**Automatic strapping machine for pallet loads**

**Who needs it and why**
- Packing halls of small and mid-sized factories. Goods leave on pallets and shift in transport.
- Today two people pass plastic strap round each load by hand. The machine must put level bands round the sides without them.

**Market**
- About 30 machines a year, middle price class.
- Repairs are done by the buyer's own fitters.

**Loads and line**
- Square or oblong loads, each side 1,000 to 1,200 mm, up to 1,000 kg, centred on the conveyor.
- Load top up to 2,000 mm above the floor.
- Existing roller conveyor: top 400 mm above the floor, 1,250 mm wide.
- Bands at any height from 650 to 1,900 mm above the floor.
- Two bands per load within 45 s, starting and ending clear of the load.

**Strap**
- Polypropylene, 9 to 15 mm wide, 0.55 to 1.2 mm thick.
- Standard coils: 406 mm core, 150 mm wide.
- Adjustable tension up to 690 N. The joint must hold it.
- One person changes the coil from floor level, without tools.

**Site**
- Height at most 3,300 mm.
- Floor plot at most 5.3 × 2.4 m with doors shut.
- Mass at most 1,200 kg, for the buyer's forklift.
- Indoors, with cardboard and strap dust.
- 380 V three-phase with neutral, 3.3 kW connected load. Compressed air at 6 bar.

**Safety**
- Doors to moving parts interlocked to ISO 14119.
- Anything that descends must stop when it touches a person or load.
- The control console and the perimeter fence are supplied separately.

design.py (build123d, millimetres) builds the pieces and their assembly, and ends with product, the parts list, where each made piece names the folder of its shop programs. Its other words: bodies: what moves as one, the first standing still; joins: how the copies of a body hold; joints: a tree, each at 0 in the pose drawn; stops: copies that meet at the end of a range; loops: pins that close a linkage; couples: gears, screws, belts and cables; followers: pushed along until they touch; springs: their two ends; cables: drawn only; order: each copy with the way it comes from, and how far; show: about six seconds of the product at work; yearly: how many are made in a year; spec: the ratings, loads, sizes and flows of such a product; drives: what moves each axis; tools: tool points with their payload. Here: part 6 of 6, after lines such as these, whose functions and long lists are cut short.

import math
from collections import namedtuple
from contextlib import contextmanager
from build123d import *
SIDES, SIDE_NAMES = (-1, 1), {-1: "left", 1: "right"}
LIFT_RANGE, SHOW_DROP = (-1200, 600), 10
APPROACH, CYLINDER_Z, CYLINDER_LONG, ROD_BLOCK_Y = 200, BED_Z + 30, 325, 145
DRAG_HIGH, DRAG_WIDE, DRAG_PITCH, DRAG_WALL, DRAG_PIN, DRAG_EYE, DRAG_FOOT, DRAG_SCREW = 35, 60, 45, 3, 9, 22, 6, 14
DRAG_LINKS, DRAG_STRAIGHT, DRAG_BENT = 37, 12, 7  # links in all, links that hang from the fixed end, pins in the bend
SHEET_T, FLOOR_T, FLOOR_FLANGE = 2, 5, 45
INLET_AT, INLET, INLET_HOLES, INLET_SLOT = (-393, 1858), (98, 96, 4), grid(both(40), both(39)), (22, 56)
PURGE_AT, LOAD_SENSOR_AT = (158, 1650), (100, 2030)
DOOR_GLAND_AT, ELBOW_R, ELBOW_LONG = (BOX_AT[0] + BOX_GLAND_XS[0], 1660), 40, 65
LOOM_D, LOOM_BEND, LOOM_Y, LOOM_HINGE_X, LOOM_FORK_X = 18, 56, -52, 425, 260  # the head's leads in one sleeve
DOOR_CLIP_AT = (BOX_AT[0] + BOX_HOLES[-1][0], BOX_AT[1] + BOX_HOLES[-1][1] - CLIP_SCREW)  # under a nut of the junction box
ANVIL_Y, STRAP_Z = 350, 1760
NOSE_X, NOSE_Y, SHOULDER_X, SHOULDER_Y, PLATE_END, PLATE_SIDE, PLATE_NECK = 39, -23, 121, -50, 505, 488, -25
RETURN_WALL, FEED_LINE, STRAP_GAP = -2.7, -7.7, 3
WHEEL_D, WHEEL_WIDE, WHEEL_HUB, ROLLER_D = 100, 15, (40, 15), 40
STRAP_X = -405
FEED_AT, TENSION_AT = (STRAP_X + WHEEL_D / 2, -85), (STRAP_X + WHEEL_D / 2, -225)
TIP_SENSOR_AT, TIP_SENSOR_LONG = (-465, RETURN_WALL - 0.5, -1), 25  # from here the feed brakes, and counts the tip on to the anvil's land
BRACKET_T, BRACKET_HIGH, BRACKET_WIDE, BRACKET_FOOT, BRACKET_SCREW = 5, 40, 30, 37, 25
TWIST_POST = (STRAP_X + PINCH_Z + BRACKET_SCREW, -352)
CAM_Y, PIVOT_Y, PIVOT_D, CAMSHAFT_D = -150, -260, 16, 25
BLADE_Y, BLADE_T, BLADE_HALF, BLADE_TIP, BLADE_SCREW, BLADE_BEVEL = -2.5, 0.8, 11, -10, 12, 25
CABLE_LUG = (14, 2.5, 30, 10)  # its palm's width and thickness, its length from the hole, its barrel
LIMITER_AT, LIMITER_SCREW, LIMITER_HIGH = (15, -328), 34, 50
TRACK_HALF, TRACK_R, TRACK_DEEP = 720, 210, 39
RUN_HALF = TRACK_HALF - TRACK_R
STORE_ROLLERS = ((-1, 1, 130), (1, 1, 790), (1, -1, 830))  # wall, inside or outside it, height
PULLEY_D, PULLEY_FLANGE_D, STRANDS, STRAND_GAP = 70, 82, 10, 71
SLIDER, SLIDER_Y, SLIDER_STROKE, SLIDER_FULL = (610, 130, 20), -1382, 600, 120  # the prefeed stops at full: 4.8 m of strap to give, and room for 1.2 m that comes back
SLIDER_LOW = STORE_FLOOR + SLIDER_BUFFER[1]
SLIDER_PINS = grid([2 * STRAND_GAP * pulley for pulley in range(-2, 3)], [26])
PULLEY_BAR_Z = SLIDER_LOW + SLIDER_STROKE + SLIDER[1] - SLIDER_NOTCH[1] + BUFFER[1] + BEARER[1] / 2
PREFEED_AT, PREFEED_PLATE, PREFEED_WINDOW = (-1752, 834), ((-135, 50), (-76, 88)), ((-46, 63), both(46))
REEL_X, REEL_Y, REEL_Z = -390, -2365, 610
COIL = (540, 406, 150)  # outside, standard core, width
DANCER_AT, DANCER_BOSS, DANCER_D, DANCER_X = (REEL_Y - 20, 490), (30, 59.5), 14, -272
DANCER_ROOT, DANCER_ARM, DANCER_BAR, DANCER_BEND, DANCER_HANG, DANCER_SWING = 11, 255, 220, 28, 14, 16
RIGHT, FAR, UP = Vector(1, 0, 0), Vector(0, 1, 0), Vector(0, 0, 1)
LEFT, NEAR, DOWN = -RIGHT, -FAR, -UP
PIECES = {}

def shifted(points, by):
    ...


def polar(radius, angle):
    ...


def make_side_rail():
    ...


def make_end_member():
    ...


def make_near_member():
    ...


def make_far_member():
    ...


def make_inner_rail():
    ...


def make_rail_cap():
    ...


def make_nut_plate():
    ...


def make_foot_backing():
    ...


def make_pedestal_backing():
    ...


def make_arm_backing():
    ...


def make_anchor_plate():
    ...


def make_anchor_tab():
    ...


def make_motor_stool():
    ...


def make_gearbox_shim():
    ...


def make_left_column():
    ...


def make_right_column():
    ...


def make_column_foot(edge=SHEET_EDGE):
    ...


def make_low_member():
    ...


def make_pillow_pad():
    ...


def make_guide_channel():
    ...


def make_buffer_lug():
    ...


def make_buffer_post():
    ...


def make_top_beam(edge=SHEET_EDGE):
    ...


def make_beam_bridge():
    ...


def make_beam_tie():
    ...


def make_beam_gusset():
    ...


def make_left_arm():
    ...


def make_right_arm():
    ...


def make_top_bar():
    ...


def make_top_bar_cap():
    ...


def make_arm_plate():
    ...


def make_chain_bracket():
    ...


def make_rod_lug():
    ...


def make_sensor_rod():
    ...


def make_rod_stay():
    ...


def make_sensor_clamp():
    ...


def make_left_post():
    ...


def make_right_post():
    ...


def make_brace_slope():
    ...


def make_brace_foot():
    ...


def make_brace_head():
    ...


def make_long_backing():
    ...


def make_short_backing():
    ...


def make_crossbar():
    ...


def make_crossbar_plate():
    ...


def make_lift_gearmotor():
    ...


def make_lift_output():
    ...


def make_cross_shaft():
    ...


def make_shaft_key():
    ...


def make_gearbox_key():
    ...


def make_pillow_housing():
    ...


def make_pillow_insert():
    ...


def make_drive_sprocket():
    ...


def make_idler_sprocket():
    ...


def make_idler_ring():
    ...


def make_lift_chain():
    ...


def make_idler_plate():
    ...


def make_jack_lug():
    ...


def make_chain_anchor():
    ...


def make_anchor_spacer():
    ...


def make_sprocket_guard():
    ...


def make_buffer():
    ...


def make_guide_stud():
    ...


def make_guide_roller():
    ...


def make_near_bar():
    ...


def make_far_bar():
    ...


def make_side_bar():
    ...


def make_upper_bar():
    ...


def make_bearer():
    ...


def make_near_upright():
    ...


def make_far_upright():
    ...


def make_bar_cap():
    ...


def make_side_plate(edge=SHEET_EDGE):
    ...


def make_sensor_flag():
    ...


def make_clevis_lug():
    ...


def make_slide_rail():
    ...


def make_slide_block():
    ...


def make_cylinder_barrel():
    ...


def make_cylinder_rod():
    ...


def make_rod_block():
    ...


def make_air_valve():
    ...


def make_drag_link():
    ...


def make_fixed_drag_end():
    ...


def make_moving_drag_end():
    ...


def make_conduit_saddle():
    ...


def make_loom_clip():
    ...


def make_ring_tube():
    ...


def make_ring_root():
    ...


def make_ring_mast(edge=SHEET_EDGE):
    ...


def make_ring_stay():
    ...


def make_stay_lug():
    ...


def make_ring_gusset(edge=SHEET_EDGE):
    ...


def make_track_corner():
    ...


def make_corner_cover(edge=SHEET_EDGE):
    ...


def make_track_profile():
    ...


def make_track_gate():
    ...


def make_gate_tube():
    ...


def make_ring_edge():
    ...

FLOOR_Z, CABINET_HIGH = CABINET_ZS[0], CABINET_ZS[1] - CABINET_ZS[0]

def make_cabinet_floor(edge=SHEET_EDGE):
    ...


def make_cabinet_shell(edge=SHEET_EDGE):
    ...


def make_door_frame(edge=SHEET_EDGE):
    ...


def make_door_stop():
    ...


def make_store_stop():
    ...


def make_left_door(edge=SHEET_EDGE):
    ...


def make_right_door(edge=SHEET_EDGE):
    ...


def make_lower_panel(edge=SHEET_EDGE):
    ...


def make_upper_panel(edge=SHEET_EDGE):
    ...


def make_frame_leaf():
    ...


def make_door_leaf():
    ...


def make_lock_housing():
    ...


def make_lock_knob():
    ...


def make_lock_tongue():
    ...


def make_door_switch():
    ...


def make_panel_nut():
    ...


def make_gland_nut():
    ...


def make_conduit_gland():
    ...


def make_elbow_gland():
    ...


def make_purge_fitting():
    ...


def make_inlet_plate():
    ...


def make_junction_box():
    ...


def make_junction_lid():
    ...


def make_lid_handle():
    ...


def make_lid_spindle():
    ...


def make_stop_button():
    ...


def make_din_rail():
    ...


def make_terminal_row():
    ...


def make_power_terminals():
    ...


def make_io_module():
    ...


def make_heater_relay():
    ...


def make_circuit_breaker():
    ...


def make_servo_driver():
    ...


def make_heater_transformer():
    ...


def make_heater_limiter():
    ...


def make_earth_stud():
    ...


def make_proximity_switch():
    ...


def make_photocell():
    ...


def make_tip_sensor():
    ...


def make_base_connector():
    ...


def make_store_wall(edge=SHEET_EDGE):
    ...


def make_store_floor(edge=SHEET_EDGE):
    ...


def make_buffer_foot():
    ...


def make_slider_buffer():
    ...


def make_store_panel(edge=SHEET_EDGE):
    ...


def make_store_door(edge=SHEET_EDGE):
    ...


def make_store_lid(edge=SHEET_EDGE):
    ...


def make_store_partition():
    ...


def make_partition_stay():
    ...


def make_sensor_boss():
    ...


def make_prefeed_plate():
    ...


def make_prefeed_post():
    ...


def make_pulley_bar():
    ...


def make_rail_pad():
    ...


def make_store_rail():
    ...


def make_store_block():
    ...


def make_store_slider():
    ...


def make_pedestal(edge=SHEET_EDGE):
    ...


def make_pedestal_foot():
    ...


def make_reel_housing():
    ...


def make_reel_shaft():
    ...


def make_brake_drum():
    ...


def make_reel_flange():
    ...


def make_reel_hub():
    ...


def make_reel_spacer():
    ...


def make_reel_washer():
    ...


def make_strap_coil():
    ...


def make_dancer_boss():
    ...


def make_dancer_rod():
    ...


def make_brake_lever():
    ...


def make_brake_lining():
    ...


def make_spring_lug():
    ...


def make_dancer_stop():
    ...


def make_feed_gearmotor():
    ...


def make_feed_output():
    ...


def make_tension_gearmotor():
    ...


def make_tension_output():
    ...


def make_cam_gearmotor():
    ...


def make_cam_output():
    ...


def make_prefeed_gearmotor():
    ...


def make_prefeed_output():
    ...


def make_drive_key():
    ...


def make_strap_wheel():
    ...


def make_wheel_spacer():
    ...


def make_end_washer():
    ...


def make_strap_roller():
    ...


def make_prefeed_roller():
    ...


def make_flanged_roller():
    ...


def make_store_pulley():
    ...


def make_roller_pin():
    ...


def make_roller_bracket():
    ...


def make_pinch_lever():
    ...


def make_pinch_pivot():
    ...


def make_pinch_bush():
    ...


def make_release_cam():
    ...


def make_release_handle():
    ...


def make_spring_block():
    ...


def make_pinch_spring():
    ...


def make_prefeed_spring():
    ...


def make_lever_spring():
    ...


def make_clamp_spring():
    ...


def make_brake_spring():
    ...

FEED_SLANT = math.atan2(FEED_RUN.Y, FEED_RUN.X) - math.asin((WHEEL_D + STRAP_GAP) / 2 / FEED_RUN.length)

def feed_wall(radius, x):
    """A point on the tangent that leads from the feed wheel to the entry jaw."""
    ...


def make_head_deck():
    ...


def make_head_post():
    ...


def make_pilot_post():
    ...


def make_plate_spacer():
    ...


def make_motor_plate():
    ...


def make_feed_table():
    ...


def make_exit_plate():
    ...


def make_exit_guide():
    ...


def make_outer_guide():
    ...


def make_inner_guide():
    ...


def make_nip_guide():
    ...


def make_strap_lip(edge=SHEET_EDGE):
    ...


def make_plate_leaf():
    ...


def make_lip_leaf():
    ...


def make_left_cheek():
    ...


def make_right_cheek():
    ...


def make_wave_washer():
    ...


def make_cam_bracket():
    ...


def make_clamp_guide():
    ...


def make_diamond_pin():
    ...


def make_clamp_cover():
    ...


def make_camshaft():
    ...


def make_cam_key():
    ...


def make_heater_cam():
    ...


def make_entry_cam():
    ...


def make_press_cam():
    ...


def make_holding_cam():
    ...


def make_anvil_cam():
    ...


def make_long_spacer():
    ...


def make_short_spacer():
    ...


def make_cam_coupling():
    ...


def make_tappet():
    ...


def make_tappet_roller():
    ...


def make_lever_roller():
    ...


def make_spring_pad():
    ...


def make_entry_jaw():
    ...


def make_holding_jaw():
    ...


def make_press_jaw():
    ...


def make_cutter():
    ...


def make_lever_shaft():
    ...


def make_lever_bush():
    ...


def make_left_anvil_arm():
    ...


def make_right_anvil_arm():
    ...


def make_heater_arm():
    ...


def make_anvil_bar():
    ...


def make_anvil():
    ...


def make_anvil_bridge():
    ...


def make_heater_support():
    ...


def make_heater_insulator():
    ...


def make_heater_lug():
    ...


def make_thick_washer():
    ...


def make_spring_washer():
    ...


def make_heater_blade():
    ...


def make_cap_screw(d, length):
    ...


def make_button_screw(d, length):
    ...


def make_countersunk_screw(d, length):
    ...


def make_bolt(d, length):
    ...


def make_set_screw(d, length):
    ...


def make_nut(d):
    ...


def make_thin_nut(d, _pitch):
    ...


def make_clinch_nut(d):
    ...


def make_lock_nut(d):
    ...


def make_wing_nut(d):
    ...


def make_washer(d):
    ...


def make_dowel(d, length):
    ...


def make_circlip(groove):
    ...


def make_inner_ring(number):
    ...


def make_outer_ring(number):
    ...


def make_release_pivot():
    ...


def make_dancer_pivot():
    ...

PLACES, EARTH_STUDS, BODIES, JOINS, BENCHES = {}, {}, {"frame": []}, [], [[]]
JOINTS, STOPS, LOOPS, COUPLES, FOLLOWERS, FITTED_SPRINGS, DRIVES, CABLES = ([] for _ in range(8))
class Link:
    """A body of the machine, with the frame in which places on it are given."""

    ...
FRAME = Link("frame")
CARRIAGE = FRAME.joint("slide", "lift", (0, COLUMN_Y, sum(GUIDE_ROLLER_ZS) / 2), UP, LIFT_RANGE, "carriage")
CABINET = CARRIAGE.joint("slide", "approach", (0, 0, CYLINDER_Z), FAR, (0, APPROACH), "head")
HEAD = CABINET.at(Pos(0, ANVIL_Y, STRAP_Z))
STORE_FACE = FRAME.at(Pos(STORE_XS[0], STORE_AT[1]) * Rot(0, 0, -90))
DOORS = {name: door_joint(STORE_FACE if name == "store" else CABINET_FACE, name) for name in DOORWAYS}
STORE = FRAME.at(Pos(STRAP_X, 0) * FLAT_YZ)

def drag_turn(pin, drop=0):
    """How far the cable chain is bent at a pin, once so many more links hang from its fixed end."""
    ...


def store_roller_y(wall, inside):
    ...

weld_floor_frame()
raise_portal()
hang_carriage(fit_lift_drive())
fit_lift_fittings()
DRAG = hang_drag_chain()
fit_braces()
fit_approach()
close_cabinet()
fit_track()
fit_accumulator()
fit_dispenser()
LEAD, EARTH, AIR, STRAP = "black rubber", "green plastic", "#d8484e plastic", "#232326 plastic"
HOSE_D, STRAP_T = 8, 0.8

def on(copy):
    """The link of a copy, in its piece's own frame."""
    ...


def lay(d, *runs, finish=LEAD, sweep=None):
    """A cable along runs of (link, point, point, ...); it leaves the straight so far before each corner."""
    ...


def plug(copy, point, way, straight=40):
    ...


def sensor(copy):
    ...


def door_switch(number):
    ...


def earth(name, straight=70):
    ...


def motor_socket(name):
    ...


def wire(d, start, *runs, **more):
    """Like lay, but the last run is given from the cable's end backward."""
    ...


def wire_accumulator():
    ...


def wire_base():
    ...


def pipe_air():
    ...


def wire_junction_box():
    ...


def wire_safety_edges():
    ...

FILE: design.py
def lay_loom():
    """From the elbow up the back of the door, and down beside its hinges, where the door's swing only twists it. Gives the fork, in the head's frame."""
    (x, z), top, stand = DOOR_GLAND_AT, DOOR_CLIP_AT[1], LOOM_D / 2 + 0.5
    bow, flat, low = LOOM_BEND + 10, SHEET_T + stand, FLOOR_Z + FLOOR_T + stand
    on_door = (DOORS["right"], (x, -10, z), (x, bow, z), (x, bow, z + 2 * LOOM_BEND), (x, flat, top - 2 * LOOM_BEND), (x, flat, top), (LOOM_HINGE_X, flat, top))
    lay(LOOM_D, on_door, (CABINET, (LOOM_HINGE_X, LOOM_Y, low), (LOOM_FORK_X, LOOM_Y, low)), sweep=LOOM_BEND)
    return LOOM_FORK_X, LOOM_Y - ANVIL_Y, low - STRAP_Z


def wire_head():
    fork, lane, low = lay_loom()
    branch = lambda x, z: (HEAD, (fork, lane, low), (x, lane, low), (x, lane, z))
    port = lambda number, y, straight=40: plug(f"Servo driver-{number}", (0, y, 164), UP, straight)
    wire(5, branch(84, -22), earth("head"), finish=EARTH)
    wire(5, branch(215, -108), earth("cabinet"), finish=EARTH)
    wire(10, branch(200, 110), port(1, -48))
    for number, y in ((1, -33), (2, -48)):
        wire(8, port(number, y), port(number + 1, y))
    for number, name, rise in ((1, "Tension", 140), (2, "Feed", 170), (3, "Cam", 60)):
        wire(10, port(number, 40, rise), motor_socket(name))
    limiter = lambda x, y, straight=50: plug("Heater limiter-1", (x, y, LIMITER_HIGH), UP, straight)
    wire(6, branch(70, 6), limiter(12, -18))
    wire(6, limiter(12, 18), plug("Heater transformer-1", (0, -26, 60), UP))
    for number, side in enumerate(SIDES, 1):
        lug = plug(f"Heater lug-{number}", (0, CABLE_LUG[2] - 5, CABLE_LUG[3] / 2 + 0.2), FAR, 45)
        wire(8, plug("Heater transformer-1", (side * 12, 26, 60), UP, 150), (HEAD, (side * 12, CAM_Y, 125)), lug, finish="#b5482a rubber")
    wire(4, (HEAD, (fork, lane, low), (0, lane, low)), door_switch(1))
    wire(4, branch(240, -125), door_switch(2))
    wire(4, branch(55, 0), (HEAD, (-150, lane, 0)), sensor("Proximity switch-6"))
    wire(4, branch(LOAD_SENSOR_AT[0], LOAD_SENSOR_AT[1] - STRAP_Z), sensor("Photocell-1"))
    wire(2, branch(25, -25), (HEAD, (4 - PLATE_SIDE, lane, -25), (4 - PLATE_SIDE, -330, 0), (4 - PLATE_SIDE, -75, 0)), plug("Tip sensor-1", (0, 0, -TIP_SENSOR_LONG), DOWN, 20))
    for side, start in ((1, branch(40, 100)), (-1, limiter(-12, 18, 144))):  # sheathed thermocouples
        beside = [(-side * x, y, 0) for x, y in ((BLADE_HALF, 25), (20, 25), (30, 35), (30, 80))]
        wire(2, start, (HEAD, (side * 40, -50, 135)), (on("Heater blade-1"), *beside), finish="stainless steel")


def round_roller(link, y, z, d, *angles):
    """Points of the strap on a roller, in the order in which it runs."""
    turning = math.copysign(90, angles[-1] - angles[0])
    return [[link.body, link.point(STRAP_X, *shifted([polar(d / 2 + STRAP_T, a)], (y, z))[0]), link.way((0, *polar(1, a + turning)))] for a in angles]


def thread_strap():
    """From the coil, under the dancer, through the accumulator and up to the head, as far as the entry jaw."""
    low, out, last = ((FRAME, store_roller_y(end, face), z, ROLLER_D) for end, face, z in STORE_ROLLERS)
    loose = lambda link, y, z, angle: [link.body, link.point(STRAP_X, y, z), link.way((0, *polar(1, angle)))]
    coil = round_roller(FRAME, REEL_Y, REEL_Z, COIL[0], -36, -58) + round_roller(Link("dancer"), *on("Dancer rod-1").point(DANCER_ARM, 0, 0)[1:], DANCER_D, 122, 190, 255)
    stored = round_roller(*low, 255, 305, 352) + round_roller(FRAME, *PREFEED_AT, WHEEL_D, 178, 120, 60, 0)
    for strand in range(1, STRANDS):
        y = SLIDER_Y + (strand - STRANDS / 2) * STRAND_GAP
        if strand % 2:
            stored += round_roller(Link("store slider"), y, SLIDER_LOW + SLIDER_PINS[0][1], PULLEY_D, 180, 270, 360)
        else:
            stored += round_roller(FRAME, y, PULLEY_BAR_Z, PULLEY_D, 180, 90, 0)
    leaving = round_roller(*out, 180, 90) + round_roller(*last, 270, 323)
    inlet = round_roller(DOORS["left"], -INLET[2] - BRACKET_HIGH, INLET_AT[1], ROLLER_D, 145, 110, 70)
    wall = (WHEEL_D + STRAP_GAP) / 2
    channel = [[HEAD.body, HEAD.point(feed_wall(wall, x)), HEAD.way(polar(1, math.degrees(FEED_SLANT)))] for x in (FEED_AT[0] - wall * math.sin(FEED_SLANT), -NOSE_X)]
    wrap = [[HEAD.body, HEAD.point(*shifted([polar(wall, angle)], FEED_AT)), HEAD.way(polar(1, angle - 90))] for angle in (165, 130)]
    spans = [
        (STRAP_T, [*coil, *stored, *leaving]),
        (6, [loose(FRAME, -913, 858, 53), loose(DOORS["left"], -91, 1830, 53)]),  # the twisted span is drawn round
        (STRAP_T, [*inlet, *round_roller(HEAD, TWIST_POST[1], ROLLER_D / 2, ROLLER_D, 225, 270), *[loose(HEAD, y, 0, 0) for _, y in (TENSION_AT, FEED_AT)], *wrap, *channel]),
    ]
    spans[0][1].append(spans[1][1][0])
    spans[2][1].insert(0, spans[1][1][-1])
    CABLES.extend({"d": d, "finish": STRAP, "through": through} for d, through in spans)


wire_accumulator()
wire_base()
pipe_air()
wire_junction_box()
wire_safety_edges()
wire_head()
thread_strap()


def lift_to(drops):
    rolling = range(DRAG_STRAIGHT, DRAG_STRAIGHT + DRAG_BENT + SHOW_DROP)
    poses = [{f"drag link {pin + 1}": round(drag_turn(pin, drop) - drag_turn(pin), 4) for pin in rolling} for drop in drops]
    return [{"move": {"lift": -2 * DRAG_PITCH * drop, **pose}, "seconds": 0.14, "steady": True} for drop, pose in zip(drops, poses)]


def strap_run(fed, drawn):
    """The joints on the strap's way, once so many millimetres have passed the head and have left the coil."""
    turned = lambda length, d: round(math.degrees(2 * length / d))
    return {"feed": turned(fed, WHEEL_D), "tension": turned(fed, WHEEL_D), "prefeed": turned(drawn, WHEEL_D), "reel": -turned(drawn, COIL[0]), "store slider": (fed - drawn) / STRANDS}


LOOP, GIRTH = round(8 * RUN_HALF + 2 * math.pi * TRACK_R), 4800


def copies(name, shape):
    return [place * shape for place in PLACES[name]]


if __name__ == "__main__":
    assembly = Compound(children=[
        *copies("Side rail", make_side_rail()),  # Side rail
        *copies("End member", make_end_member()),  # End member
        *copies("Near member", make_near_member()),  # Near member
        *copies("Far member", make_far_member()),  # Far member
        *copies("Inner rail", make_inner_rail()),  # Inner rail
        *copies("Rail cap", make_rail_cap()),  # Rail cap
        *copies("Nut plate", make_nut_plate()),  # Nut plate
        *copies("Foot backing", make_foot_backing()),  # Foot backing
        *copies("Pedestal backing", make_pedestal_backing()),  # Pedestal backing
        *copies("Arm backing", make_arm_backing()),  # Arm backing
        *copies("Anchor plate", make_anchor_plate()),  # Anchor plate
        *copies("Anchor tab", make_anchor_tab()),  # Anchor tab
        *copies("Motor stool", make_motor_stool()),  # Motor stool
        *copies("Gearbox shim", make_gearbox_shim()),  # Gearbox shim
        *copies("Left column", make_left_column()),  # Left column
        *copies("Right column", make_right_column()),  # Right column
        *copies("Column foot", make_column_foot()),  # Column foot
        *copies("Low member", make_low_member()),  # Low member
        *copies("Pillow pad", make_pillow_pad()),  # Pillow pad
        *copies("Guide channel", make_guide_channel()),  # Guide channel
        *copies("Buffer lug", make_buffer_lug()),  # Buffer lug
        *copies("Buffer post", make_buffer_post()),  # Buffer post
        *copies("Top beam", make_top_beam()),  # Top beam
        *copies("Beam bridge", make_beam_bridge()),  # Beam bridge
        *copies("Beam tie", make_beam_tie()),  # Beam tie
        *copies("Beam gusset", make_beam_gusset()),  # Beam gusset
        *copies("Left arm", make_left_arm()),  # Left arm
        *copies("Right arm", make_right_arm()),  # Right arm
        *copies("Top bar", make_top_bar()),  # Top bar
        *copies("Top bar cap", make_top_bar_cap()),  # Top bar cap
        *copies("Arm plate", make_arm_plate()),  # Arm plate
        *copies("Chain bracket", make_chain_bracket()),  # Chain bracket
        *copies("Rod lug", make_rod_lug()),  # Rod lug
        *copies("Sensor rod", make_sensor_rod()),  # Sensor rod
        *copies("Rod stay", make_rod_stay()),  # Rod stay
        *copies("Sensor clamp", make_sensor_clamp()),  # Sensor clamp
        *copies("Left post", make_left_post()),  # Left post
        *copies("Right post", make_right_post()),  # Right post
        *copies("Brace slope", make_brace_slope()),  # Brace slope
        *copies("Brace foot", make_brace_foot()),  # Brace foot
        *copies("Brace head", make_brace_head()),  # Brace head
        *copies("Long backing", make_long_backing()),  # Long backing
        *copies("Short backing", make_short_backing()),  # Short backing
        *copies("Crossbar", make_crossbar()),  # Crossbar
        *copies("Crossbar plate", make_crossbar_plate()),  # Crossbar plate
        *copies("Lift gearmotor", make_lift_gearmotor()),  # Lift gearmotor
        *copies("Lift output", make_lift_output()),  # Lift output
        *copies("Cross shaft", make_cross_shaft()),  # Cross shaft
        *copies("Shaft key", make_shaft_key()),  # Shaft key
        *copies("Gearbox key", make_gearbox_key()),  # Gearbox key
        *copies("Pillow housing", make_pillow_housing()),  # Pillow housing
        *copies("Pillow insert", make_pillow_insert()),  # Pillow insert
        *copies("Drive sprocket", make_drive_sprocket()),  # Drive sprocket
        *copies("Idler sprocket", make_idler_sprocket()),  # Idler sprocket
        *copies("Idler ring", make_idler_ring()),  # Idler ring
        *copies("Lift chain", make_lift_chain()),  # Lift chain
        *copies("Idler plate", make_idler_plate()),  # Idler plate
        *copies("Jack lug", make_jack_lug()),  # Jack lug
        *copies("Chain anchor", make_chain_anchor()),  # Chain anchor
        *copies("Anchor spacer", make_anchor_spacer()),  # Anchor spacer
        *copies("Sprocket guard", make_sprocket_guard()),  # Sprocket guard
        *copies("Buffer", make_buffer()),  # Buffer
        *copies("Guide stud", make_guide_stud()),  # Guide stud
        *copies("Guide roller", make_guide_roller()),  # Guide roller
        *copies("Near bar", make_near_bar()),  # Near bar
        *copies("Far bar", make_far_bar()),  # Far bar
        *copies("Side bar", make_side_bar()),  # Side bar
        *copies("Upper bar", make_upper_bar()),  # Upper bar
        *copies("Bearer", make_bearer()),  # Bearer
        *copies("Near upright", make_near_upright()),  # Near upright
        *copies("Far upright", make_far_upright()),  # Far upright
        *copies("Bar cap", make_bar_cap()),  # Bar cap
        *copies("Side plate", make_side_plate()),  # Side plate
        *copies("Sensor flag", make_sensor_flag()),  # Sensor flag
        *copies("Clevis lug", make_clevis_lug()),  # Clevis lug
        *copies("Slide rail", make_slide_rail()),  # Slide rail
        *copies("Slide block", make_slide_block()),  # Slide block
        *copies("Cylinder barrel", make_cylinder_barrel()),  # Cylinder barrel
        *copies("Cylinder rod", make_cylinder_rod()),  # Cylinder rod
        *copies("Rod block", make_rod_block()),  # Rod block
        *copies("Air valve", make_air_valve()),  # Air valve
        *copies("Drag link", make_drag_link()),  # Drag link
        *copies("Fixed drag end", make_fixed_drag_end()),  # Fixed drag end
        *copies("Moving drag end", make_moving_drag_end()),  # Moving drag end
        *copies("Conduit saddle", make_conduit_saddle()),  # Conduit saddle
        *copies("Loom clip", make_loom_clip()),  # Loom clip
        *copies("Ring tube", make_ring_tube()),  # Ring tube
        *copies("Ring root", make_ring_root()),  # Ring root
        *copies("Ring mast", make_ring_mast()),  # Ring mast
        *copies("Ring stay", make_ring_stay()),  # Ring stay
        *copies("Stay lug", make_stay_lug()),  # Stay lug
        *copies("Ring gusset", make_ring_gusset()),  # Ring gusset
        *copies("Track corner", make_track_corner()),  # Track corner
        *copies("Corner cover", make_corner_cover()),  # Corner cover
        *copies("Track profile", make_track_profile()),  # Track profile
        *copies("Track gate", make_track_gate()),  # Track gate
        *copies("Gate tube", make_gate_tube()),  # Gate tube
        *copies("Ring edge", make_ring_edge()),  # Ring edge
        *copies("Cabinet floor", make_cabinet_floor()),  # Cabinet floor
        *copies("Cabinet shell", make_cabinet_shell()),  # Cabinet shell
        *copies("Door frame", make_door_frame()),  # Door frame
        *copies("Door stop", make_door_stop()),  # Door stop
        *copies("Store stop", make_store_stop()),  # Store stop
        *copies("Left door", make_left_door()),  # Left door
        *copies("Right door", make_right_door()),  # Right door
        *copies("Lower panel", make_lower_panel()),  # Lower panel
        *copies("Upper panel", make_upper_panel()),  # Upper panel
        *copies("Frame leaf", make_frame_leaf()),  # Frame leaf
        *copies("Door leaf", make_door_leaf()),  # Door leaf
        *copies("Lock housing", make_lock_housing()),  # Lock housing
        *copies("Lock knob", make_lock_knob()),  # Lock knob
        *copies("Lock tongue", make_lock_tongue()),  # Lock tongue
        *copies("Door switch", make_door_switch()),  # Door switch
        *copies("Panel nut", make_panel_nut()),  # Panel nut
        *copies("Gland nut", make_gland_nut()),  # Gland nut
        *copies("Conduit gland", make_conduit_gland()),  # Conduit gland
        *copies("Elbow gland", make_elbow_gland()),  # Elbow gland
        *copies("Purge fitting", make_purge_fitting()),  # Purge fitting
        *copies("Inlet plate", make_inlet_plate()),  # Inlet plate
        *copies("Junction box", make_junction_box()),  # Junction box
        *copies("Junction lid", make_junction_lid()),  # Junction lid
        *copies("Lid handle", make_lid_handle()),  # Lid handle
        *copies("Lid spindle", make_lid_spindle()),  # Lid spindle
        *copies("Stop button", make_stop_button()),  # Stop button
        *copies("Din rail", make_din_rail()),  # Din rail
        *copies("Terminal row", make_terminal_row()),  # Terminal row
        *copies("Power terminals", make_power_terminals()),  # Power terminals
        *copies("Io module", make_io_module()),  # Io module
        *copies("Heater relay", make_heater_relay()),  # Heater relay
        *copies("Circuit breaker", make_circuit_breaker()),  # Circuit breaker
        *copies("Servo driver", make_servo_driver()),  # Servo driver
        *copies("Heater transformer", make_heater_transformer()),  # Heater transformer
        *copies("Heater limiter", make_heater_limiter()),  # Heater limiter
        *copies("Earth stud", make_earth_stud()),  # Earth stud
        *copies("Proximity switch", make_proximity_switch()),  # Proximity switch
        *copies("Photocell", make_photocell()),  # Photocell
        *copies("Tip sensor", make_tip_sensor()),  # Tip sensor
        *copies("Base connector", make_base_connector()),  # Base connector
        *copies("Store wall", make_store_wall()),  # Store wall
        *copies("Store floor", make_store_floor()),  # Store floor
        *copies("Buffer foot", make_buffer_foot()),  # Buffer foot
        *copies("Slider buffer", make_slider_buffer()),  # Slider buffer
        *copies("Store panel", make_store_panel()),  # Store panel
        *copies("Store door", make_store_door()),  # Store door
        *copies("Store lid", make_store_lid()),  # Store lid
        *copies("Store partition", make_store_partition()),  # Store partition
        *copies("Partition stay", make_partition_stay()),  # Partition stay
        *copies("Sensor boss", make_sensor_boss()),  # Sensor boss
        *copies("Prefeed plate", make_prefeed_plate()),  # Prefeed plate
        *copies("Prefeed post", make_prefeed_post()),  # Prefeed post
        *copies("Pulley bar", make_pulley_bar()),  # Pulley bar
        *copies("Rail pad", make_rail_pad()),  # Rail pad
        *copies("Store rail", make_store_rail()),  # Store rail
        *copies("Store block", make_store_block()),  # Store block
        *copies("Store slider", make_store_slider()),  # Store slider
        *copies("Pedestal", make_pedestal()),  # Pedestal
        *copies("Pedestal foot", make_pedestal_foot()),  # Pedestal foot
        *copies("Reel housing", make_reel_housing()),  # Reel housing
        *copies("Reel shaft", make_reel_shaft()),  # Reel shaft
        *copies("Brake drum", make_brake_drum()),  # Brake drum
        *copies("Reel flange", make_reel_flange()),  # Reel flange
        *copies("Reel hub", make_reel_hub()),  # Reel hub
        *copies("Reel spacer", make_reel_spacer()),  # Reel spacer
        *copies("Reel washer", make_reel_washer()),  # Reel washer
        *copies("Strap coil", make_strap_coil()),  # Strap coil
        *copies("Dancer boss", make_dancer_boss()),  # Dancer boss
        *copies("Dancer rod", make_dancer_rod()),  # Dancer rod
        *copies("Brake lever", make_brake_lever()),  # Brake lever

        *copies("Brake lining", make_brake_lining()),  # Brake lining
        *copies("Spring lug", make_spring_lug()),  # Spring lug
        *copies("Dancer stop", make_dancer_stop()),  # Dancer stop
        *copies("Feed gearmotor", make_feed_gearmotor()),  # Feed gearmotor
        *copies("Feed output", make_feed_output()),  # Feed output
        *copies("Tension gearmotor", make_tension_gearmotor()),  # Tension gearmotor
        *copies("Tension output", make_tension_output()),  # Tension output
        *copies("Cam gearmotor", make_cam_gearmotor()),  # Cam gearmotor
        *copies("Cam output", make_cam_output()),  # Cam output
        *copies("Prefeed gearmotor", make_prefeed_gearmotor()),  # Prefeed gearmotor
        *copies("Prefeed output", make_prefeed_output()),  # Prefeed output
        *copies("Drive key", make_drive_key()),  # Drive key
        *copies("Strap wheel", make_strap_wheel()),  # Strap wheel
        *copies("Wheel spacer", make_wheel_spacer()),  # Wheel spacer
        *copies("End washer", make_end_washer()),  # End washer
        *copies("Strap roller", make_strap_roller()),  # Strap roller
        *copies("Prefeed roller", make_prefeed_roller()),  # Prefeed roller
        *copies("Flanged roller", make_flanged_roller()),  # Flanged roller
        *copies("Store pulley", make_store_pulley()),  # Store pulley
        *copies("Roller pin", make_roller_pin()),  # Roller pin
        *copies("Roller bracket", make_roller_bracket()),  # Roller bracket
        *copies("Pinch lever", make_pinch_lever()),  # Pinch lever
        *copies("Pinch pivot", make_pinch_pivot()),  # Pinch pivot
        *copies("Pinch bush", make_pinch_bush()),  # Pinch bush
        *copies("Release cam", make_release_cam()),  # Release cam
        *copies("Release handle", make_release_handle()),  # Release handle
        *copies("Spring block", make_spring_block()),  # Spring block
        *copies("Pinch spring", make_pinch_spring()),  # Pinch spring
        *copies("Prefeed spring", make_prefeed_spring()),  # Prefeed spring
        *copies("Lever spring", make_lever_spring()),  # Lever spring
        *copies("Clamp spring", make_clamp_spring()),  # Clamp spring
        *copies("Brake spring", make_brake_spring()),  # Brake spring
        *copies("Head deck", make_head_deck()),  # Head deck
        *copies("Head post", make_head_post()),  # Head post
        *copies("Pilot post", make_pilot_post()),  # Pilot post
        *copies("Plate spacer", make_plate_spacer()),  # Plate spacer
        *copies("Motor plate", make_motor_plate()),  # Motor plate
        *copies("Feed table", make_feed_table()),  # Feed table
        *copies("Exit plate", make_exit_plate()),  # Exit plate
        *copies("Exit guide", make_exit_guide()),  # Exit guide
        *copies("Outer guide", make_outer_guide()),  # Outer guide
        *copies("Inner guide", make_inner_guide()),  # Inner guide
        *copies("Nip guide", make_nip_guide()),  # Nip guide
        *copies("Strap lip", make_strap_lip()),  # Strap lip
        *copies("Plate leaf", make_plate_leaf()),  # Plate leaf
        *copies("Lip leaf", make_lip_leaf()),  # Lip leaf
        *copies("Left cheek", make_left_cheek()),  # Left cheek
        *copies("Right cheek", make_right_cheek()),  # Right cheek
        *copies("Wave washer", make_wave_washer()),  # Wave washer
        *copies("Cam bracket", make_cam_bracket()),  # Cam bracket
        *copies("Clamp guide", make_clamp_guide()),  # Clamp guide
        *copies("Diamond pin", make_diamond_pin()),  # Diamond pin
        *copies("Clamp cover", make_clamp_cover()),  # Clamp cover
        *copies("Camshaft", make_camshaft()),  # Camshaft
        *copies("Cam key", make_cam_key()),  # Cam key
        *copies("Heater cam", make_heater_cam()),  # Heater cam
        *copies("Entry cam", make_entry_cam()),  # Entry cam
        *copies("Press cam", make_press_cam()),  # Press cam
        *copies("Holding cam", make_holding_cam()),  # Holding cam
        *copies("Anvil cam", make_anvil_cam()),  # Anvil cam
        *copies("Long spacer", make_long_spacer()),  # Long spacer
        *copies("Short spacer", make_short_spacer()),  # Short spacer
        *copies("Cam coupling", make_cam_coupling()),  # Cam coupling
        *copies("Tappet", make_tappet()),  # Tappet
        *copies("Tappet roller", make_tappet_roller()),  # Tappet roller
        *copies("Lever roller", make_lever_roller()),  # Lever roller
        *copies("Spring pad", make_spring_pad()),  # Spring pad
        *copies("Entry jaw", make_entry_jaw()),  # Entry jaw
        *copies("Holding jaw", make_holding_jaw()),  # Holding jaw
        *copies("Press jaw", make_press_jaw()),  # Press jaw
        *copies("Cutter", make_cutter()),  # Cutter
        *copies("Lever shaft", make_lever_shaft()),  # Lever shaft
        *copies("Lever bush", make_lever_bush()),  # Lever bush
        *copies("Left anvil arm", make_left_anvil_arm()),  # Left anvil arm
        *copies("Right anvil arm", make_right_anvil_arm()),  # Right anvil arm
        *copies("Heater arm", make_heater_arm()),  # Heater arm
        *copies("Anvil bar", make_anvil_bar()),  # Anvil bar
        *copies("Anvil", make_anvil()),  # Anvil
        *copies("Anvil bridge", make_anvil_bridge()),  # Anvil bridge
        *copies("Heater support", make_heater_support()),  # Heater support
        *copies("Heater insulator", make_heater_insulator()),  # Heater insulator
        *copies("Heater lug", make_heater_lug()),  # Heater lug
        *copies("Thick washer", make_thick_washer()),  # Thick washer
        *copies("Spring washer", make_spring_washer()),  # Spring washer
        *copies("Heater blade", make_heater_blade()),  # Heater blade
        *copies("Release pivot", make_release_pivot()),  # Release pivot
        *copies("Dancer pivot", make_dancer_pivot()),  # Dancer pivot
        *copies("Bolt M16x35", make_bolt(16, 35)),  # Bolt M16x35
        *copies("Washer M14", make_washer(14)),  # Washer M14
        *copies("Bolt M14x35", make_bolt(14, 35)),  # Bolt M14x35
        *copies("Set screw M8x10", make_set_screw(8, 10)),  # Set screw M8x10
        *copies("Bolt M10x35", make_bolt(10, 35)),  # Bolt M10x35
        *copies("Lock nut M10", make_lock_nut(10)),  # Lock nut M10
        *copies("Cap screw M8x16", make_cap_screw(8, 16)),  # Cap screw M8x16
        *copies("Washer M10", make_washer(10)),  # Washer M10
        *copies("Bolt M10x30", make_bolt(10, 30)),  # Bolt M10x30
        *copies("Bolt M12x35", make_bolt(12, 35)),  # Bolt M12x35
        *copies("Cap screw M8x35", make_cap_screw(8, 35)),  # Cap screw M8x35
        *copies("Button screw M6x10", make_button_screw(6, 10)),  # Button screw M6x10
        *copies("Bolt M10x80", make_bolt(10, 80)),  # Bolt M10x80
        *copies("Set screw M6x8", make_set_screw(6, 8)),  # Set screw M6x8
        *copies("Thin nut M12x1", make_thin_nut(12, 1)),  # Thin nut M12x1
        *copies("Button screw M6x20", make_button_screw(6, 20)),  # Button screw M6x20
        *copies("Cap screw M5x40", make_cap_screw(5, 40)),  # Cap screw M5x40
        *copies("Button screw M5x10", make_button_screw(5, 10)),  # Button screw M5x10
        *copies("Button screw M5x12", make_button_screw(5, 12)),  # Button screw M5x12
        *copies("Washer M12", make_washer(12)),  # Washer M12
        *copies("Cap screw M10x25", make_cap_screw(10, 25)),  # Cap screw M10x25
        *copies("Cap screw M5x12", make_cap_screw(5, 12)),  # Cap screw M5x12
        *copies("Thin nut M10x1.25", make_thin_nut(10, 1.25)),  # Thin nut M10x1.25
        *copies("Cap screw M10x50", make_cap_screw(10, 50)),  # Cap screw M10x50
        *copies("Cap screw M3x25", make_cap_screw(3, 25)),  # Cap screw M3x25
        *copies("Cap screw M6x16", make_cap_screw(6, 16)),  # Cap screw M6x16
        *copies("Cap screw M8x20", make_cap_screw(8, 20)),  # Cap screw M8x20
        *copies("Dowel 6x20", make_dowel(6, 20)),  # Dowel 6x20
        *copies("Cap screw M8x25", make_cap_screw(8, 25)),  # Cap screw M8x25
        *copies("Cap screw M8x12", make_cap_screw(8, 12)),  # Cap screw M8x12
        *copies("Cap screw M6x50", make_cap_screw(6, 50)),  # Cap screw M6x50
        *copies("Dowel 6x24", make_dowel(6, 24)),  # Dowel 6x24
        *copies("Dowel 6x18", make_dowel(6, 18)),  # Dowel 6x18
        *copies("Countersunk screw M4x12", make_countersunk_screw(4, 12)),  # Countersunk screw M4x12
        *copies("Cap screw M6x20", make_cap_screw(6, 20)),  # Cap screw M6x20
        *copies("Cap screw M4x25", make_cap_screw(4, 25)),  # Cap screw M4x25
        *copies("Button screw M6x40", make_button_screw(6, 40)),  # Button screw M6x40
        *copies("Nut M6", make_nut(6)),  # Nut M6
        *copies("Countersunk screw M6x20", make_countersunk_screw(6, 20)),  # Countersunk screw M6x20
        *copies("Inner ring 6005", make_inner_ring(6005)),  # Inner ring 6005
        *copies("Outer ring 6005", make_outer_ring(6005)),  # Outer ring 6005
        *copies("Cap screw M8x30", make_cap_screw(8, 30)),  # Cap screw M8x30
        *copies("Cap screw M6x25", make_cap_screw(6, 25)),  # Cap screw M6x25
        *copies("Set screw M6x12", make_set_screw(6, 12)),  # Set screw M6x12
        *copies("Cap screw M4x10", make_cap_screw(4, 10)),  # Cap screw M4x10
        *copies("Cap screw M10x40", make_cap_screw(10, 40)),  # Cap screw M10x40
        *copies("Inner ring 6200", make_inner_ring(6200)),  # Inner ring 6200
        *copies("Outer ring 6200", make_outer_ring(6200)),  # Outer ring 6200
        *copies("Circlip 8", make_circlip(8)),  # Circlip 8
        *copies("Washer M6", make_washer(6)),  # Washer M6
        *copies("Cap screw M6x80", make_cap_screw(6, 80)),  # Cap screw M6x80
        *copies("Cap screw M5x35", make_cap_screw(5, 35)),  # Cap screw M5x35
        *copies("Button screw M4x10", make_button_screw(4, 10)),  # Button screw M4x10
        *copies("Cap screw M8x55", make_cap_screw(8, 55)),  # Cap screw M8x55
        *copies("Countersunk screw M8x35", make_countersunk_screw(8, 35)),  # Countersunk screw M8x35
        *copies("Clinch nut M4", make_clinch_nut(4)),  # Clinch nut M4
        *copies("Button screw M4x8", make_button_screw(4, 8)),  # Button screw M4x8
        *copies("Lock nut M8", make_lock_nut(8)),  # Lock nut M8
        *copies("Nut M5", make_nut(5)),  # Nut M5
        *copies("Lock nut M5", make_lock_nut(5)),  # Lock nut M5
        *copies("Cap screw M5x10", make_cap_screw(5, 10)),  # Cap screw M5x10
        *copies("Cap screw M5x25", make_cap_screw(5, 25)),  # Cap screw M5x25
        *copies("Cap screw M10x16", make_cap_screw(10, 16)),  # Cap screw M10x16
        *copies("Clinch nut M6", make_clinch_nut(6)),  # Clinch nut M6
        *copies("Cap screw M6x12", make_cap_screw(6, 12)),  # Cap screw M6x12
        *copies("Cap screw M5x16", make_cap_screw(5, 16)),  # Cap screw M5x16
        *copies("Button screw M6x12", make_button_screw(6, 12)),  # Button screw M6x12
        *copies("Nut M10", make_nut(10)),  # Nut M10
        *copies("Inner ring 6004", make_inner_ring(6004)),  # Inner ring 6004
        *copies("Outer ring 6004", make_outer_ring(6004)),  # Outer ring 6004
        *copies("Lock nut M16", make_lock_nut(16)),  # Lock nut M16
        *copies("Wing nut M20", make_wing_nut(20)),  # Wing nut M20
    ])

product = {
    "name": "Two-column horizontal pallet strapping machine",
    "yearly": 30,
    "pieces": PIECES,
    "bodies": BODIES,
    "joins": JOINS,  # screws on the carriage, in the head and on shafts also get thread-locking compound, which is no join here
    "joints": JOINTS,
    "stops": STOPS,
    "loops": LOOPS,
    "couples": COUPLES,
    "followers": FOLLOWERS,
    "springs": FITTED_SPRINGS,
    "drives": DRIVES,
    "tools": [{"on": "Anvil-1", "at": [0, ANVIL_Y, STRAP_Z], "payload_kg": 0.1}],  # one loop of strap; the conveyor carries the load
    # The console (isolator, breakers, PLC, inverter, safety controller, 24 V supply, air regulator and dump valve) stands apart: its trunk ends at the base connector.
    # 380 V 3 A, 6 A peak, from the 1.5 kW inverter: lift motor and its brake (relay output), by the power terminals and a screened cable in the left conduit.
    # 230 V 16 A, behind the safety contactors: prefeed motor (own driver, 2 A breaker); by the right conduit and the cable chain to the junction box, and on to
    #   three servo drivers (feed, tension, cam: one motor and encoder cable each) and, through a 2 A breaker, the solid-state relay and the limiter, the heater transformer.
    # 1.2 V 80 A, from that transformer: heater blade, two leads of 25 mm2.
    # Power terminals, 8 of 10 ways: motor 3, brake 2, 230 V 2, earth. Terminal row in the accumulator, 25 of 30: lift encoder 6 (own screened cable), fieldbus 3,
    #   24 V 2, stop 4, doors 4, torque off 2, edges 2, final limits 2. In the junction box, 20 of 30: the same without encoder and limits, and 230 V 2, earth.
    # Earth: portal, accumulator, junction box with its door, cabinet and head each have a stud and a wire of their own.
    # Stop button, three door switches, three safety edges, both final limits and the line's fence or light curtain are hard-wired to the safety controller,
    #   which drops the contactors and the drivers' torque, sets the brake and vents the air.
    # The head's ten leads leave the junction box in one sleeved loom, clipped to the right door and to the cabinet's floor, and part behind the second clip.
    # A cable of several cores, and a conduit or loom with all that it holds, is drawn as one
    "cables": CABLES,
    "order": BENCHES[0],
    "show": [
        *lift_to(range(1, SHOW_DROP + 1)),
        {"move": {**strap_run(LOOP, 1080), "dancer": 10}, "seconds": 1.75, "steady": True},
        {"move": {"seal": 35, **strap_run(LOOP, 1200)}, "seconds": 0.2},  # first stop: the tip is gripped
        {"move": {"approach": APPROACH, **strap_run(GIRTH, 1500)}, "seconds": 0.5},
        {"move": {"seal": 144, **strap_run(GIRTH, 1680)}, "seconds": 0.3},
        {"move": strap_run(GIRTH, 1920), "seconds": 0.4},  # second stop: held and cut, both ends melt on the blade
        {"move": {"seal": 240, **strap_run(GIRTH, 2080)}, "seconds": 0.27},  # third stop: pressed 0.1 s after they leave it, the joint cools
        {"move": {"seal": 315, **strap_run(GIRTH, 2260)}, "seconds": 0.3},  # fourth stop: the anvil stays out until the head has left the strap
        {"move": {"approach": 0, **strap_run(GIRTH, 2500)}, "seconds": 0.4},
        {"move": {"seal": 360, "dancer": 0}, "seconds": 0.2},
        *lift_to(range(SHOW_DROP - 1, -1, -1)),
    ],
    "spec": {
        "grams": 900000,
        "volts": 380,
        "watts": 3300,
        "hot": {"Heater blade-1": 320, "Heater transformer-1": 70},
        "work": [
            {"drive": "lift", "by": "motor", "out": "lift", "travel": LIFT_RANGE[1] - LIFT_RANGE[0], "newtons": 200, "rated": 4400},
            {"drive": "approach", "by": "fluid", "out": "approach", "travel": APPROACH, "newtons": 300, "rated": 410},
        ],
        "loads": [
            {"on": "Anvil-1", "newtons": 690, "way": [1, 0, 0]},  # the strap at full tension
            {"on": "Anvil bridge-1", "newtons": 480, "way": [0, -1, 0]},  # the head against the load
        ],
    },
}
